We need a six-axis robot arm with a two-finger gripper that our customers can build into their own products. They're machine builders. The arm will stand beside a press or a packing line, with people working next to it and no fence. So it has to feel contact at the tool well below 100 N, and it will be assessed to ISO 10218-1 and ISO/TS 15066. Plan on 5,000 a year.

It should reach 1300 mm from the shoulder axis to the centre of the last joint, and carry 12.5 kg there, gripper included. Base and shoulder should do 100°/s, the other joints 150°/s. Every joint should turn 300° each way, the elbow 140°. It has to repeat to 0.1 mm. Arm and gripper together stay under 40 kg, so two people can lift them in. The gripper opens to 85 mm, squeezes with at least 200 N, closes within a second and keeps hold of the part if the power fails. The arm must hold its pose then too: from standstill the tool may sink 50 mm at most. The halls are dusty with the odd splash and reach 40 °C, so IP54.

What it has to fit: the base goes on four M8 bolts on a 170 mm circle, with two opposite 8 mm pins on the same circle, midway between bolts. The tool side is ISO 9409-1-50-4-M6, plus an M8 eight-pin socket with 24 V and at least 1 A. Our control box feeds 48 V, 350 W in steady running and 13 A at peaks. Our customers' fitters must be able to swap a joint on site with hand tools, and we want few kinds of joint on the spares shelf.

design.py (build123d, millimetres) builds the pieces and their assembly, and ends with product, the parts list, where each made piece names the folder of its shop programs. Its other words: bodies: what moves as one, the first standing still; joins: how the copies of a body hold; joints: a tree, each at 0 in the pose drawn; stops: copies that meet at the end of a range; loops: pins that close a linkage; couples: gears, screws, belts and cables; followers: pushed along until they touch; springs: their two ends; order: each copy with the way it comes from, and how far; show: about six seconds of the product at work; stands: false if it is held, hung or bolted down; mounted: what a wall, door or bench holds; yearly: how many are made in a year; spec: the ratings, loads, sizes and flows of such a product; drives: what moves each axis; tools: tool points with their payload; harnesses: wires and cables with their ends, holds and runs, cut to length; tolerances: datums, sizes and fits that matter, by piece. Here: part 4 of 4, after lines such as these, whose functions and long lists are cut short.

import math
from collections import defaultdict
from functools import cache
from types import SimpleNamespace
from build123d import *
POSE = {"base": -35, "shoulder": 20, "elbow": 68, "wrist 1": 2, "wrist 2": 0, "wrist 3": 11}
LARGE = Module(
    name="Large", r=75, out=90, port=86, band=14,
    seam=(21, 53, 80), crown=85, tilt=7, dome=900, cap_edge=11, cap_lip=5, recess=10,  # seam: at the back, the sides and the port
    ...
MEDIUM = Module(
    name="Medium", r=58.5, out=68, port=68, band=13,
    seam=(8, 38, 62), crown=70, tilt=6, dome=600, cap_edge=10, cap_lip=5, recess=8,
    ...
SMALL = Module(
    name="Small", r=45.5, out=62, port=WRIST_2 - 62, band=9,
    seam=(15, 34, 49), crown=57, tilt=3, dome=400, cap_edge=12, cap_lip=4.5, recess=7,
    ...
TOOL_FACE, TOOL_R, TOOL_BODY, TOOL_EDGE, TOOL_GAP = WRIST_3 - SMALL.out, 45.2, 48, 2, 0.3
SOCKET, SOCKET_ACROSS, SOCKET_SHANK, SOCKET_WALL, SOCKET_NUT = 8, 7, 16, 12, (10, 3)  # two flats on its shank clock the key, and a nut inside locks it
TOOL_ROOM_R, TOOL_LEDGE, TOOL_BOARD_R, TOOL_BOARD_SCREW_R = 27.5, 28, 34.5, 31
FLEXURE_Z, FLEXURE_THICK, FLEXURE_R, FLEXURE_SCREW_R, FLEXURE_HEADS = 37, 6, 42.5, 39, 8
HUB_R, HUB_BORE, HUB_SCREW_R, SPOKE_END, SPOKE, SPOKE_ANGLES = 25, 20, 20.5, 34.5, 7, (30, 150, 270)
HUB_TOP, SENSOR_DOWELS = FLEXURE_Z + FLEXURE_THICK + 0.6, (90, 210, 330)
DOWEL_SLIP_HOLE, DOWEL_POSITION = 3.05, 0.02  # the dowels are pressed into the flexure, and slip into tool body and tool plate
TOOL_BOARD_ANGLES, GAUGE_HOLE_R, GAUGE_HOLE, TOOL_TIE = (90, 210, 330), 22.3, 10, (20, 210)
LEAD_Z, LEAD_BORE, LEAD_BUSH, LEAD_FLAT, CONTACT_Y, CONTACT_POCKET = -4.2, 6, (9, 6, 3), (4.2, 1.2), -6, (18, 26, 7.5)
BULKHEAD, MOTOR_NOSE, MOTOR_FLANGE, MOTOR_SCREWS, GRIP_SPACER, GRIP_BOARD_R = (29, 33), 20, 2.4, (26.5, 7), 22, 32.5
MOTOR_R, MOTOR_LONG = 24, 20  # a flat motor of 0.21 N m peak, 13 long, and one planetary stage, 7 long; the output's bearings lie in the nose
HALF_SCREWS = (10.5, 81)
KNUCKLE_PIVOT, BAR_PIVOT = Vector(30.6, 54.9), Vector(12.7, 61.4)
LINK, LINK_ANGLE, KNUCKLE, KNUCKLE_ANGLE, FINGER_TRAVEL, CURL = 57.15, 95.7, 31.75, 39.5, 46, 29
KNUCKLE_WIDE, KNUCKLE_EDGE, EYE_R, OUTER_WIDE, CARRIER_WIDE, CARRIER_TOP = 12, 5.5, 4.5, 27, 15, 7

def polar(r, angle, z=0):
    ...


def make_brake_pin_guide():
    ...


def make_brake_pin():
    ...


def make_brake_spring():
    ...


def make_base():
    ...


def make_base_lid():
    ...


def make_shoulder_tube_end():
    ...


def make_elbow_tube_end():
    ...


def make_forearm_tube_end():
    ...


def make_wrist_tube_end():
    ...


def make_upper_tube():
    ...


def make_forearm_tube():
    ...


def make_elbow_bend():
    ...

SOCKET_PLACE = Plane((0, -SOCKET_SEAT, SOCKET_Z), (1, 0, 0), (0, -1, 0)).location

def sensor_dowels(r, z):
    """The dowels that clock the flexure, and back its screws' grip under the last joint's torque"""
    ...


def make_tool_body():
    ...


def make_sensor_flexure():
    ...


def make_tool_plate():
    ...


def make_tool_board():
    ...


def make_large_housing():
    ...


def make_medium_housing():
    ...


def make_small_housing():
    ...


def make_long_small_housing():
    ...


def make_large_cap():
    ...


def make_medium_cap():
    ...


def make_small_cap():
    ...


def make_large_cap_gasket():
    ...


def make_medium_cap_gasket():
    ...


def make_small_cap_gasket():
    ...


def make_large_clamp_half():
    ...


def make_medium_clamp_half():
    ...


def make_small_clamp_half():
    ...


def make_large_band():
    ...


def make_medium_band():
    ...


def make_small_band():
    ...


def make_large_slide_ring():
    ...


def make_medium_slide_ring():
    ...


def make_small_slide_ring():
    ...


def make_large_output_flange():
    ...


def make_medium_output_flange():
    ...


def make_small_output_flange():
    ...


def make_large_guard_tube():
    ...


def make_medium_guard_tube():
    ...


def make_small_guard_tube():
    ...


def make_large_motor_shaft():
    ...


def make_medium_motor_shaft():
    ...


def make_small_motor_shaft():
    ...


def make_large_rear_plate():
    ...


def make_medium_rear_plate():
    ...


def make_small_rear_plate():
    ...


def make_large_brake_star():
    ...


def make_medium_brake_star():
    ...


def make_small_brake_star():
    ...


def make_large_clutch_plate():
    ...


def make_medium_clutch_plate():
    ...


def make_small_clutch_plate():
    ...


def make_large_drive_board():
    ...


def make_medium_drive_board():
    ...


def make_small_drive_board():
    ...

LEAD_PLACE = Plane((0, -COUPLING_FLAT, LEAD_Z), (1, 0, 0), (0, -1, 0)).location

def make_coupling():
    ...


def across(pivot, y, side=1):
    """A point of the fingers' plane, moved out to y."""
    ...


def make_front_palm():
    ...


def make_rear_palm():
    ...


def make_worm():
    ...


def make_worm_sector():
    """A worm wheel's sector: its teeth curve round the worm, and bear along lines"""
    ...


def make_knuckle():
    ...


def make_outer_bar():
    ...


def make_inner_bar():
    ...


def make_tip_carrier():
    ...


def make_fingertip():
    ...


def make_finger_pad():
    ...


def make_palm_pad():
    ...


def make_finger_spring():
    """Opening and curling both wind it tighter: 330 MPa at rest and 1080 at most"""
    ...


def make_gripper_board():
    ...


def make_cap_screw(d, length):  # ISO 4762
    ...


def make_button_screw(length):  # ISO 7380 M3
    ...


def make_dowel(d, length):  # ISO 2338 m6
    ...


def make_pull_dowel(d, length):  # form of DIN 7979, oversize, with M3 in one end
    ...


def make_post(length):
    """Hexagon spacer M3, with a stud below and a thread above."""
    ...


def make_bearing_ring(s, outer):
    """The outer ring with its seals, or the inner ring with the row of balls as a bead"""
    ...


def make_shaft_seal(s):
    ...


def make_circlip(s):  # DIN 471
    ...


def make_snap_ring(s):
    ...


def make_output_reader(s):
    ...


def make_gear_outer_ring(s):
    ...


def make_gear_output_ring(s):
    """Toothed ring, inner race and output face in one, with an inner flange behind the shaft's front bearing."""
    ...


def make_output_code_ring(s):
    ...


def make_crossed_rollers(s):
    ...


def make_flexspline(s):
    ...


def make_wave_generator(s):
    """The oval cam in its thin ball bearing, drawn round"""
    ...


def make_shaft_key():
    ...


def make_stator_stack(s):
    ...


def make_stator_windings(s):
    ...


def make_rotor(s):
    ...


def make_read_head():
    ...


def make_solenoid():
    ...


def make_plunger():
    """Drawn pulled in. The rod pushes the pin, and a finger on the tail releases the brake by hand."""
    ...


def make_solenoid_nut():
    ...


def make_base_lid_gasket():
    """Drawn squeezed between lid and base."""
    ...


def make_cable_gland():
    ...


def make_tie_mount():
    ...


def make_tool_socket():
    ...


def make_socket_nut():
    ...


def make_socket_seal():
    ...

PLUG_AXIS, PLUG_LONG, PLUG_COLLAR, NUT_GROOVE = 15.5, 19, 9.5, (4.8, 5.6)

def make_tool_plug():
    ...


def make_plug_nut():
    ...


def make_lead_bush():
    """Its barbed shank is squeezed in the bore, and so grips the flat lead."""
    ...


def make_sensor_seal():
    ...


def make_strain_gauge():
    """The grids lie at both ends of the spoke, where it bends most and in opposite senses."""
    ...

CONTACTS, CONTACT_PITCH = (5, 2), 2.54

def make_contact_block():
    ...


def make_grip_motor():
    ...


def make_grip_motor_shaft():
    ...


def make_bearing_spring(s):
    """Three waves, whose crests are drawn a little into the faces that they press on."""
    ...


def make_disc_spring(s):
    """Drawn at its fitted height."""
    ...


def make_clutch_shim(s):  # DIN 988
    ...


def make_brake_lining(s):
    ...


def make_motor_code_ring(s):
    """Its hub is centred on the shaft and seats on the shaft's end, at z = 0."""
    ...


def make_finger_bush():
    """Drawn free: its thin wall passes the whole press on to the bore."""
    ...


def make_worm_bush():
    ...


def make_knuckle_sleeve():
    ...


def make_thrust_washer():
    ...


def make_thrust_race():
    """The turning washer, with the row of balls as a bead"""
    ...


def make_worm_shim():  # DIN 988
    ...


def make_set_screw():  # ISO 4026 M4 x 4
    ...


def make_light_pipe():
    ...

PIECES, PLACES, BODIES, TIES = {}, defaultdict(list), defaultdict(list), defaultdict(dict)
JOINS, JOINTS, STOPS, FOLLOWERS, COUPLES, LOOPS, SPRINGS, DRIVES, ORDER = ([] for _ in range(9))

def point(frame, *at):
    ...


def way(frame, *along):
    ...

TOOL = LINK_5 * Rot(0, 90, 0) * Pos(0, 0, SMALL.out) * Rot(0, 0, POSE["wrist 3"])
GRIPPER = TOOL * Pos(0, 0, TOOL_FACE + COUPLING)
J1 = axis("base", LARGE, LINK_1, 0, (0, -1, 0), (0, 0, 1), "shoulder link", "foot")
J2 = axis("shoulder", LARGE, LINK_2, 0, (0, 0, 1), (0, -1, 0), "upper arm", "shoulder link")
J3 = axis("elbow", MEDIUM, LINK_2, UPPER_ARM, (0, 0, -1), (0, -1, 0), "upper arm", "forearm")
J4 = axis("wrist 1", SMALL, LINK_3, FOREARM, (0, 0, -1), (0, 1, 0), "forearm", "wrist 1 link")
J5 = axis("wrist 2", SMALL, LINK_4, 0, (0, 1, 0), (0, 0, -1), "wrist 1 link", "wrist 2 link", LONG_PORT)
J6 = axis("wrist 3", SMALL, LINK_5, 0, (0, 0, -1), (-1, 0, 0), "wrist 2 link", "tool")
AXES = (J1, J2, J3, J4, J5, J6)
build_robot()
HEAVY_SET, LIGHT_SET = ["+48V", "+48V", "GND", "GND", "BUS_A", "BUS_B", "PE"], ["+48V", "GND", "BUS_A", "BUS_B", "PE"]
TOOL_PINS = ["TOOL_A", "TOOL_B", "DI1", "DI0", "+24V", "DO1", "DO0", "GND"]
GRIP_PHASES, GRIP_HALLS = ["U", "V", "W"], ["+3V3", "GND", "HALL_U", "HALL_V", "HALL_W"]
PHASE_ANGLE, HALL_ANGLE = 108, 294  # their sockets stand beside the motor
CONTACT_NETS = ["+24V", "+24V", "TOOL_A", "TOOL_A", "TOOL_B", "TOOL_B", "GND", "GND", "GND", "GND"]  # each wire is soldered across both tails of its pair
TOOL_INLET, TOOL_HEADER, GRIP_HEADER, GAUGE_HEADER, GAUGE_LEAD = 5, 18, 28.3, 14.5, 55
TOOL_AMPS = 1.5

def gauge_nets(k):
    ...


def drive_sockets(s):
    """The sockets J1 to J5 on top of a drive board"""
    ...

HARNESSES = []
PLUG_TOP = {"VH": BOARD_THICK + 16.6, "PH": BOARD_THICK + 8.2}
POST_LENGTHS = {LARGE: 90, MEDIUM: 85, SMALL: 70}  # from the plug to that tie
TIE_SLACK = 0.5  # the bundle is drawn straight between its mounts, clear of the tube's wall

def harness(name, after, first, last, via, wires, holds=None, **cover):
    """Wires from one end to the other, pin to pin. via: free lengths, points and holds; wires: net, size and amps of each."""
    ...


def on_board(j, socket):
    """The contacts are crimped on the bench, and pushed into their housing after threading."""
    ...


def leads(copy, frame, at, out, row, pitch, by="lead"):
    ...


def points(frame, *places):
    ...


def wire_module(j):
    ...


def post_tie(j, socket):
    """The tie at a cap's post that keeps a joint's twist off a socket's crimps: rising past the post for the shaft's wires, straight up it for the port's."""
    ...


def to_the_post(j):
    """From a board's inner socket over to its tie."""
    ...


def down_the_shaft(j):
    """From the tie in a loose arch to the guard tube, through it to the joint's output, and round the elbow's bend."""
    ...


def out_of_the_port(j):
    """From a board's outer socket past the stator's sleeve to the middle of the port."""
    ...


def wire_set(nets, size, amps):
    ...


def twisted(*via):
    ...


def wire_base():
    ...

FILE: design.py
def across_a_joint(turning, beside, wires, free, last):
    """From a joint's board through its shaft to the board of the module on its output, tied at a post on each side."""
    later, s = max(turning, beside, key=AXES.index), beside.s
    laid = harness(f"{later.name} wire set", f"@{later.name} module", on_board(turning, "shaft"), on_board(beside, "port"), [], wires, {"near": post_tie(turning, "shaft"), "far": post_tie(beside, "port")})
    angle, socket = s.ties["port"] + 9, drive_sockets(s)["port"]
    rising, over = polar(s.post_r + 3, angle + 10, s.deck + 5), (polar(s.post_r, angle) + polar(socket.r, 0)) / 2 + (0, 0, s.board + PLUG_TOP["VH"] + 0.25 * socket.r)
    laid["runs"] = [twisted("a", POST_LENGTHS[turning.s], *to_the_post(turning), "near"), twisted("near", free, *down_the_shaft(turning), point(beside.frame, rising), "far"),
                    twisted("far", last, point(beside.frame, over), "b")]


def through_a_tube(tube_name, near, outlet, far, wires, first, last):
    """From one joint's board to the next; in the arm tube the wires are tied to two mounts."""
    ties = TIES[tube_name]
    laid = harness(f"{far.name} wire set", "@" + tube_name.lower(), on_board(near, outlet), on_board(far, "port") | {"after": f"@{far.name} module"}, [], wires, dict(ties))
    span = round(math.dist(ties["near"]["at"], ties["far"]["at"]), 1)
    laid["runs"] = [twisted("near", span + TIE_SLACK, "far"), twisted("far", last, *out_of_the_port(far)[::-1], "b")]
    if outlet == "shaft":
        laid["holds"]["post"] = post_tie(near, "shaft")
        laid["runs"] += [twisted("a", POST_LENGTHS[near.s], *to_the_post(near), "post"), twisted("post", first, *down_the_shaft(near), "near")]
        laid["wires"][0][0] = "FUSED>+48V"
    else:
        laid["runs"].append(twisted("a", first, *out_of_the_port(near), "near"))


def wire_arm():
    for j in AXES:
        wire_module(j)
    wire_base()
    across_a_joint(J2, J1, wire_set(HEAVY_SET, "AWG18", 3), 295, 52)
    through_a_tube("Upper tube", J2, "port", J3, wire_set(HEAVY_SET, "AWG20", 2), 150, 141)
    through_a_tube("Forearm tube", J3, "shaft", J4, wire_set(LIGHT_SET, "AWG20", 3), 355, 121)
    across_a_joint(J4, J5, wire_set(LIGHT_SET, "AWG22", 2), 230, 44)
    across_a_joint(J5, J6, wire_set(LIGHT_SET, "AWG22", 1.5), 220, 44)
    laid = harness("tool wire set", "@tool flange", on_board(J6, "shaft"), {"board": "Tool board-1", "ref": "J1", "after": "Tool board-1"}, [], wire_set(LIGHT_SET, "AWG22", 0.9),
                   {"post": post_tie(J6, "shaft"), "mount": TIES["Tool board"] | {"after": TIES["Tool board"]["tie"]}})
    laid["runs"] = [twisted("a", POST_LENGTHS[SMALL], *to_the_post(J6), "post"), twisted("post", 200, *down_the_shaft(J6), *points(TOOL, (-6, 6, 10), (-17, 8, 17)), "mount"),
                    twisted("mount", 43, *points(TOOL, (-10, -18, 13), (-5, -13, 4)), "b")]

def wire_tool():
    socket_at = TOOL * SOCKET_PLACE
    harness("tool socket leads", "Tool board-1", leads("Tool socket-1", socket_at, (0, 0, -SOCKET_SHANK), (0, 0, -1), (1, 0, 0), 0.6), {"board": "Tool board-1", "ref": "J2", "fitted_in_place": True},
            [72, *points(TOOL, (7, -17, 14), (16, -6, 8), (10, 12, 7))],
            [(net, "AWG24 PTFE", TOOL_AMPS) if net in ("+24V", "GND") else (net, "AWG28 PTFE", 0.7 if "DO" in net else 0.1) for net in TOOL_PINS])
    for k, angle in enumerate(SPOKE_ANGLES):  # each plug drops through its window in the board with the sensor held off, and is plugged from the open seam
        harness(f"gauge {k + 1} leads", "@force sensor", leads(f"Strain gauge-{k + 1}", TOOL, polar(HUB_R + 2, angle, FLEXURE_Z - 0.4), (0, 0, -1), polar(1, angle + 90), 0.65),
                {"board": "Tool board-1", "ref": f"J{k + 3}", "keyed": "label"},
                [GAUGE_LEAD, *points(TOOL, polar(GAUGE_HOLE_R, angle - 4, TOOL_LEDGE), polar(GAUGE_HOLE_R, angle - 18, TOOL_LEDGE - 12), polar(GAUGE_HEADER + 3, angle - 12, TOOL_LEDGE - 20))],
                [(net, "AWG32 PTFE", 0.01) for net in gauge_nets(k)], cover="twisted")
    for name, ref, angle, free, wires in (("motor", "J2", PHASE_ANGLE, 48, [(net, "AWG24 silicone", 1) for net in GRIP_PHASES]), ("Hall", "J3", HALL_ANGLE, 54, [(net, "AWG28 PTFE", 0.02) for net in GRIP_HALLS])):
        low, top = BULKHEAD[0] - MOTOR_LONG + 2, BULKHEAD[0] - 3
        harness(f"gripper {name} leads", "Front palm-1", leads("Gripper motor-1", GRIPPER, polar(MOTOR_R, angle - 45, low), polar(1, angle - 45), polar(1, angle + 45), 1), {"board": "Gripper board-1", "ref": ref},
                [free, *points(GRIPPER, polar(GRIP_HEADER + 2, angle - 45, low + 8), polar(GRIP_HEADER, angle - 22, top))], wires)
    plug = {"on": "Tool socket-1", "drawn": "Tool plug-1", "by": "M8 8", "at": point(socket_at, 0, PLUG_LONG, PLUG_AXIS), "out": way(socket_at, 0, 1, 0), "after": "Tool plug-1"}
    nets = list(dict.fromkeys(CONTACT_NETS))
    tails = {str(CONTACT_NETS.index(net) + 1): point(GRIPPER, (k - 2) * CONTACT_PITCH, -3, LEAD_Z) for k, net in enumerate(nets)}
    contacts = {"on": "Spring contacts-1", "by": "solder", "at": point(GRIPPER, -CONTACT_PITCH / 2, -3, LEAD_Z), "out": way(GRIPPER, 0, -1, 0), "pins": tails}
    lead = harness("gripper lead", "Spring contacts-1", plug | {"row": way(GRIPPER, 1, 0, 0)}, contacts,
                   [88, *points(GRIPPER, (0, -56, -14), (3, -62, -2), (14, -68, 0), (19, -58, -2), (9, -50, LEAD_Z)), "bush", 34], [],
                   {"bush": {"by": "Lead bush-1", "at": point(GRIPPER * LEAD_PLACE, 0, 0, 1), "along": way(GRIPPER, 0, 1, 0), "row": way(GRIPPER, 1, 0, 0)}}, cover="bonded")
    lead["wires"] = [[net, f"a.{TOOL_PINS.index(net) + 1}", f"b.{pin}", "AWG24 PTFE grey", 0.05 if "TOOL" in net else TOOL_AMPS] for net, pin in zip(nets, tails)]


wire_arm()
wire_tool()


def dowel_tolerances(face, register, places):
    """Dowel holes that are held to the face which a piece seats on, and to its register."""
    return {"datums": [list(face), list(register)], "features": [{"at": point(Pos(p), 0, 0, 0), "size": "H7", "position": DOWEL_POSITION} for p in places]}


def palm_tolerances():
    """The knuckles' pivots are also the dowels between the palm's halves."""
    pivots = [across(KNUCKLE_PIVOT, KNUCKLE_WIDE / 2 + 3, side) for side in (1, -1)]
    return dowel_tolerances(across(HALF_SCREWS, 0) + (0, 0, 2.5), pivots[0], pivots)


TOLERANCES = {
    "Tool body": dowel_tolerances((0, -FLEXURE_SCREW_R, FLEXURE_Z), (0, FLEXURE_R, FLEXURE_Z + 2), sensor_dowels(FLEXURE_SCREW_R, FLEXURE_Z - 2)),
    "Sensor flexure": dowel_tolerances((0, -FLEXURE_SCREW_R, FLEXURE_Z), (0, HUB_BORE / 2, HUB_TOP - 1), sensor_dowels(FLEXURE_SCREW_R, FLEXURE_Z + 2) + sensor_dowels(HUB_SCREW_R, HUB_TOP - 2)),
    "Tool plate": dowel_tolerances((0, -HUB_SCREW_R, HUB_TOP), (0, HUB_BORE / 2, HUB_TOP - 1), sensor_dowels(HUB_SCREW_R, HUB_TOP + 2)),
    "Rear palm": palm_tolerances(),
    "Front palm": palm_tolerances(),
}


def copies(piece, shape):
    return [place * shape for place in PLACES[piece]]


if __name__ == "__main__":
    assembly = Compound(children=[
        *copies("Base", make_base()),  # Base
        *copies("Base lid", make_base_lid()),  # Base lid
        *copies("Base lid gasket", make_base_lid_gasket()),  # Base lid gasket
        *copies("Large housing", make_large_housing()),  # Large housing
        *copies("Large motor shaft", make_large_motor_shaft()),  # Large motor shaft
        *copies("Large rear plate", make_large_rear_plate()),  # Large rear plate
        *copies("Large output flange", make_large_output_flange()),  # Large output flange
        *copies("Large guard tube", make_large_guard_tube()),  # Large guard tube
        *copies("Large slide ring", make_large_slide_ring()),  # Large slide ring
        *copies("Large brake star", make_large_brake_star()),  # Large brake star
        *copies("Large clutch plate", make_large_clutch_plate()),  # Large clutch plate
        *copies("Large drive board", make_large_drive_board()),  # Large drive board
        *copies("Brake pin", make_brake_pin()),  # Brake pin
        *copies("Brake pin guide", make_brake_pin_guide()),  # Brake pin guide
        *copies("Brake spring", make_brake_spring()),  # Brake spring
        *copies("Shoulder tube end", make_shoulder_tube_end()),  # Shoulder tube end
        *copies("Elbow tube end", make_elbow_tube_end()),  # Elbow tube end
        *copies("Upper tube", make_upper_tube()),  # Upper tube
        *copies("Medium housing", make_medium_housing()),  # Medium housing
        *copies("Medium motor shaft", make_medium_motor_shaft()),  # Medium motor shaft
        *copies("Medium rear plate", make_medium_rear_plate()),  # Medium rear plate
        *copies("Medium output flange", make_medium_output_flange()),  # Medium output flange
        *copies("Medium guard tube", make_medium_guard_tube()),  # Medium guard tube
        *copies("Medium slide ring", make_medium_slide_ring()),  # Medium slide ring
        *copies("Medium brake star", make_medium_brake_star()),  # Medium brake star
        *copies("Medium clutch plate", make_medium_clutch_plate()),  # Medium clutch plate
        *copies("Medium drive board", make_medium_drive_board()),  # Medium drive board
        *copies("Elbow bend", make_elbow_bend()),  # Elbow bend
        *copies("Forearm tube end", make_forearm_tube_end()),  # Forearm tube end
        *copies("Wrist tube end", make_wrist_tube_end()),  # Wrist tube end
        *copies("Forearm tube", make_forearm_tube()),  # Forearm tube
        *copies("Small housing", make_small_housing()),  # Small housing
        *copies("Small motor shaft", make_small_motor_shaft()),  # Small motor shaft
        *copies("Small rear plate", make_small_rear_plate()),  # Small rear plate
        *copies("Small output flange", make_small_output_flange()),  # Small output flange
        *copies("Small guard tube", make_small_guard_tube()),  # Small guard tube
        *copies("Small slide ring", make_small_slide_ring()),  # Small slide ring
        *copies("Small brake star", make_small_brake_star()),  # Small brake star
        *copies("Small clutch plate", make_small_clutch_plate()),  # Small clutch plate
        *copies("Small drive board", make_small_drive_board()),  # Small drive board
        *copies("Long small housing", make_long_small_housing()),  # Long small housing
        *copies("Tool body", make_tool_body()),  # Tool body
        *copies("Tool board", make_tool_board()),  # Tool board
        *copies("Sensor flexure", make_sensor_flexure()),  # Sensor flexure
        *copies("Tool plate", make_tool_plate()),  # Tool plate
        *copies("Rear palm", make_rear_palm()),  # Rear palm
        *copies("Front palm", make_front_palm()),  # Front palm
        *copies("Worm", make_worm()),  # Worm
        *copies("Gripper board", make_gripper_board()),  # Gripper board
        *copies("Palm pad", make_palm_pad()),  # Palm pad
        *copies("Knuckle", make_knuckle()),  # Knuckle
        *copies("Worm sector", make_worm_sector()),  # Worm sector
        *copies("Outer bar", make_outer_bar()),  # Outer bar
        *copies("Inner bar", make_inner_bar()),  # Inner bar
        *copies("Tip carrier", make_tip_carrier()),  # Tip carrier
        *copies("Finger spring", make_finger_spring()),  # Finger spring
        *copies("Fingertip", make_fingertip()),  # Fingertip
        *copies("Finger pad", make_finger_pad()),  # Finger pad
        *copies("Large clamp half", make_large_clamp_half()),  # Large clamp half
        *copies("Large band", make_large_band()),  # Large band
        *copies("Medium clamp half", make_medium_clamp_half()),  # Medium clamp half
        *copies("Medium band", make_medium_band()),  # Medium band
        *copies("Small clamp half", make_small_clamp_half()),  # Small clamp half
        *copies("Small band", make_small_band()),  # Small band
        *copies("Large cap gasket", make_large_cap_gasket()),  # Large cap gasket
        *copies("Large cap", make_large_cap()),  # Large cap
        *copies("Medium cap gasket", make_medium_cap_gasket()),  # Medium cap gasket
        *copies("Medium cap", make_medium_cap()),  # Medium cap
        *copies("Small cap gasket", make_small_cap_gasket()),  # Small cap gasket
        *copies("Small cap", make_small_cap()),  # Small cap
        *copies("Coupling", make_coupling()),  # Coupling
        *copies("Cable gland", make_cable_gland()),  # Cable gland
        *copies("Button screw M3x8", make_button_screw(8)),  # Button screw M3x8
        *copies("Large stator stack", make_stator_stack(LARGE)),  # Large stator stack
        *copies("Large stator windings", make_stator_windings(LARGE)),  # Large stator windings
        *copies("Large shaft seal", make_shaft_seal(LARGE)),  # Large shaft seal
        *copies("Large rotor", make_rotor(LARGE)),  # Large rotor
        *copies("Large bearing inner ring", make_bearing_ring(LARGE, outer=False)),  # Large bearing inner ring
        *copies("Large bearing outer ring", make_bearing_ring(LARGE, outer=True)),  # Large bearing outer ring
        *copies("Large bearing spring", make_bearing_spring(LARGE)),  # Large bearing spring
        *copies("Screw M4x12", make_cap_screw(4, 12)),  # Screw M4x12
        *copies("Large gear outer ring", make_gear_outer_ring(LARGE)),  # Large gear outer ring
        *copies("Large flexspline", make_flexspline(LARGE)),  # Large flexspline
        *copies("Large output encoder reader", make_output_reader(LARGE)),  # Large output encoder reader
        *copies("Large gear output ring", make_gear_output_ring(LARGE)),  # Large gear output ring
        *copies("Large crossed rollers", make_crossed_rollers(LARGE)),  # Large crossed rollers
        *copies("Large output encoder ring", make_output_code_ring(LARGE)),  # Large output encoder ring
        *copies("Large wave generator", make_wave_generator(LARGE)),  # Large wave generator
        *copies("Shaft key", make_shaft_key()),  # Shaft key
        *copies("Screw M5x50", make_cap_screw(5, 50)),  # Screw M5x50
        *copies("Dowel 3x8", make_dowel(3, 8)),  # Dowel 3x8
        *copies("Screw M5x10", make_cap_screw(5, 10)),  # Screw M5x10
        *copies("Large brake lining", make_brake_lining(LARGE)),  # Large brake lining
        *copies("Large disc spring", make_disc_spring(LARGE)),  # Large disc spring
        *copies("Large snap ring", make_snap_ring(LARGE)),  # Large snap ring
        *copies("Large clutch shim", make_clutch_shim(LARGE)),  # Large clutch shim
        *copies("Large circlip", make_circlip(LARGE)),  # Large circlip
        *copies("Large motor encoder ring", make_motor_code_ring(LARGE)),  # Large motor encoder ring
        *copies("Spacer M3x14", make_post(14)),  # Spacer M3x14
        *copies("Encoder read head", make_read_head()),  # Encoder read head
        *copies("Brake solenoid", make_solenoid()),  # Brake solenoid
        *copies("Solenoid nut", make_solenoid_nut()),  # Solenoid nut
        *copies("Brake plunger", make_plunger()),  # Brake plunger
        *copies("Spacer M3x60", make_post(60)),  # Spacer M3x60
        *copies("Spacer M3x50", make_post(50)),  # Spacer M3x50
        *copies("Spacer M3x40", make_post(40)),  # Spacer M3x40
        *copies("Tie mount", make_tie_mount()),  # Tie mount
        *copies("Medium stator stack", make_stator_stack(MEDIUM)),  # Medium stator stack
        *copies("Medium stator windings", make_stator_windings(MEDIUM)),  # Medium stator windings
        *copies("Medium shaft seal", make_shaft_seal(MEDIUM)),  # Medium shaft seal
        *copies("Medium rotor", make_rotor(MEDIUM)),  # Medium rotor
        *copies("Medium bearing inner ring", make_bearing_ring(MEDIUM, outer=False)),  # Medium bearing inner ring
        *copies("Medium bearing outer ring", make_bearing_ring(MEDIUM, outer=True)),  # Medium bearing outer ring
        *copies("Medium bearing spring", make_bearing_spring(MEDIUM)),  # Medium bearing spring
        *copies("Screw M3x12", make_cap_screw(3, 12)),  # Screw M3x12
        *copies("Medium gear outer ring", make_gear_outer_ring(MEDIUM)),  # Medium gear outer ring
        *copies("Medium flexspline", make_flexspline(MEDIUM)),  # Medium flexspline
        *copies("Medium output encoder reader", make_output_reader(MEDIUM)),  # Medium output encoder reader
        *copies("Medium gear output ring", make_gear_output_ring(MEDIUM)),  # Medium gear output ring
        *copies("Medium crossed rollers", make_crossed_rollers(MEDIUM)),  # Medium crossed rollers
        *copies("Medium output encoder ring", make_output_code_ring(MEDIUM)),  # Medium output encoder ring
        *copies("Medium wave generator", make_wave_generator(MEDIUM)),  # Medium wave generator
        *copies("Screw M4x40", make_cap_screw(4, 40)),  # Screw M4x40
        *copies("Screw M4x10", make_cap_screw(4, 10)),  # Screw M4x10
        *copies("Medium brake lining", make_brake_lining(MEDIUM)),  # Medium brake lining
        *copies("Medium disc spring", make_disc_spring(MEDIUM)),  # Medium disc spring
        *copies("Medium snap ring", make_snap_ring(MEDIUM)),  # Medium snap ring
        *copies("Medium clutch shim", make_clutch_shim(MEDIUM)),  # Medium clutch shim
        *copies("Medium circlip", make_circlip(MEDIUM)),  # Medium circlip
        *copies("Medium motor encoder ring", make_motor_code_ring(MEDIUM)),  # Medium motor encoder ring
        *copies("Spacer M3x42", make_post(42)),  # Spacer M3x42
        *copies("Spacer M3x35", make_post(35)),  # Spacer M3x35
        *copies("Small stator stack", make_stator_stack(SMALL)),  # Small stator stack
        *copies("Small stator windings", make_stator_windings(SMALL)),  # Small stator windings
        *copies("Small shaft seal", make_shaft_seal(SMALL)),  # Small shaft seal
        *copies("Small rotor", make_rotor(SMALL)),  # Small rotor
        *copies("Small bearing inner ring", make_bearing_ring(SMALL, outer=False)),  # Small bearing inner ring
        *copies("Small bearing outer ring", make_bearing_ring(SMALL, outer=True)),  # Small bearing outer ring
        *copies("Small bearing spring", make_bearing_spring(SMALL)),  # Small bearing spring
        *copies("Small gear outer ring", make_gear_outer_ring(SMALL)),  # Small gear outer ring
        *copies("Small flexspline", make_flexspline(SMALL)),  # Small flexspline
        *copies("Small output encoder reader", make_output_reader(SMALL)),  # Small output encoder reader
        *copies("Small gear output ring", make_gear_output_ring(SMALL)),  # Small gear output ring
        *copies("Small crossed rollers", make_crossed_rollers(SMALL)),  # Small crossed rollers
        *copies("Small output encoder ring", make_output_code_ring(SMALL)),  # Small output encoder ring
        *copies("Small wave generator", make_wave_generator(SMALL)),  # Small wave generator
        *copies("Screw M3x35", make_cap_screw(3, 35)),  # Screw M3x35
        *copies("Screw M3x8", make_cap_screw(3, 8)),  # Screw M3x8
        *copies("Small brake lining", make_brake_lining(SMALL)),  # Small brake lining
        *copies("Small disc spring", make_disc_spring(SMALL)),  # Small disc spring
        *copies("Small snap ring", make_snap_ring(SMALL)),  # Small snap ring
        *copies("Small clutch shim", make_clutch_shim(SMALL)),  # Small clutch shim
        *copies("Small circlip", make_circlip(SMALL)),  # Small circlip
        *copies("Small motor encoder ring", make_motor_code_ring(SMALL)),  # Small motor encoder ring
        *copies("Spacer M3x30", make_post(30)),  # Spacer M3x30
        *copies("Tool socket", make_tool_socket()),  # Tool socket
        *copies("Socket seal", make_socket_seal()),  # Socket seal
        *copies("Socket nut", make_socket_nut()),  # Socket nut
        *copies("Screw M2.5x6", make_cap_screw(2.5, 6)),  # Screw M2.5x6
        *copies("Strain gauge", make_strain_gauge()),  # Strain gauge
        *copies("Sensor seal", make_sensor_seal()),  # Sensor seal
        *copies("Gripper motor", make_grip_motor()),  # Gripper motor
        *copies("Gripper motor shaft", make_grip_motor_shaft()),  # Gripper motor shaft
        *copies("Set screw M4x4", make_set_screw()),  # Set screw M4x4
        *copies("Worm shim", make_worm_shim()),  # Worm shim
        *copies("Worm bush", make_worm_bush()),  # Worm bush
        *copies("Thrust washer", make_thrust_washer()),  # Thrust washer
        *copies("Thrust race", make_thrust_race()),  # Thrust race
        *copies("Screw M3x16", make_cap_screw(3, 16)),  # Screw M3x16
        *copies("Spacer M3x22", make_post(22)),  # Spacer M3x22
        *copies("Status light pipe", make_light_pipe()),  # Status light pipe
        *copies("Dowel 3x12", make_dowel(3, 12)),  # Dowel 3x12
        *copies("Knuckle sleeve", make_knuckle_sleeve()),  # Knuckle sleeve
        *copies("Dowel 2x5", make_dowel(2, 5)),  # Dowel 2x5
        *copies("Pull dowel 5x12", make_pull_dowel(5, 12)),  # Pull dowel 5x12
        *copies("Finger bush", make_finger_bush()),  # Finger bush
        *copies("Dowel 5x28", make_dowel(5, 28)),  # Dowel 5x28
        *copies("Dowel 5x24", make_dowel(5, 24)),  # Dowel 5x24
        *copies("Pull dowel 5x28", make_pull_dowel(5, 28)),  # Pull dowel 5x28
        *copies("Dowel 5x32", make_dowel(5, 32)),  # Dowel 5x32
        *copies("Screw M6x20", make_cap_screw(6, 20)),  # Screw M6x20
        *copies("Screw M5x16", make_cap_screw(5, 16)),  # Screw M5x16
        *copies("Dowel 6x8", make_dowel(6, 8)),  # Dowel 6x8
        *copies("Screw M6x10", make_cap_screw(6, 10)),  # Screw M6x10
        *copies("Spring contacts", make_contact_block()),  # Spring contacts
        *copies("Lead bush", make_lead_bush()),  # Lead bush
        *copies("Screw M5x40", make_cap_screw(5, 40)),  # Screw M5x40
        *copies("Tool plug", make_tool_plug()),  # Tool plug
        *copies("Tool plug nut", make_plug_nut()),  # Tool plug nut
    ])

product = {
    "name": "Six-axis collaborative arm, 1300 mm reach, with two-finger gripper",
    "yearly": 5000,
    "pieces": PIECES,
    "bodies": dict(BODIES),
    "joins": JOINS,
    "joints": JOINTS,
    "stops": STOPS,
    "followers": FOLLOWERS,
    "loops": LOOPS,
    "couples": COUPLES,
    "springs": SPRINGS,
    "drives": DRIVES,
    "tools": [{"on": "Tool plate-1", "at": point(TOOL, 0, 0, TOOL_FACE), "payload_kg": 12.5}],
    "harnesses": HARNESSES,
    "tolerances": TOLERANCES,
    "order": ORDER,
    "stands": False,
    "mounted": ["Base-1"],
    "show": [{"move": {"base": 35, "shoulder": 14, "elbow": 28, "wrist 1": -42, "wrist 3": 35, "fingers": FINGER_TRAVEL}, "seconds": 1.4},
             {"move": {"fingers": 13}, "seconds": 0.6},
             {"move": {"base": 0, "shoulder": -20, "elbow": 5, "wrist 1": 15, "wrist 2": -80, "wrist 3": -60}, "seconds": 1.4},
             {"move": {"base": -45, "shoulder": 2, "elbow": 30, "wrist 1": -32, "wrist 2": 0, "wrist 3": 45}, "seconds": 1.4},
             {"move": {"fingers": FINGER_TRAVEL}, "seconds": 0.6},
             {"move": {name: 0 for name in (*POSE, "fingers")}, "seconds": 1.2}],
    "spec": {"grams": 33500 + 900, "volts": 48, "watts": 350, "ip": 54, "mates": [["Base-1", "PCD 170"], ["Tool plate-1", "PCD 50"]]},
}
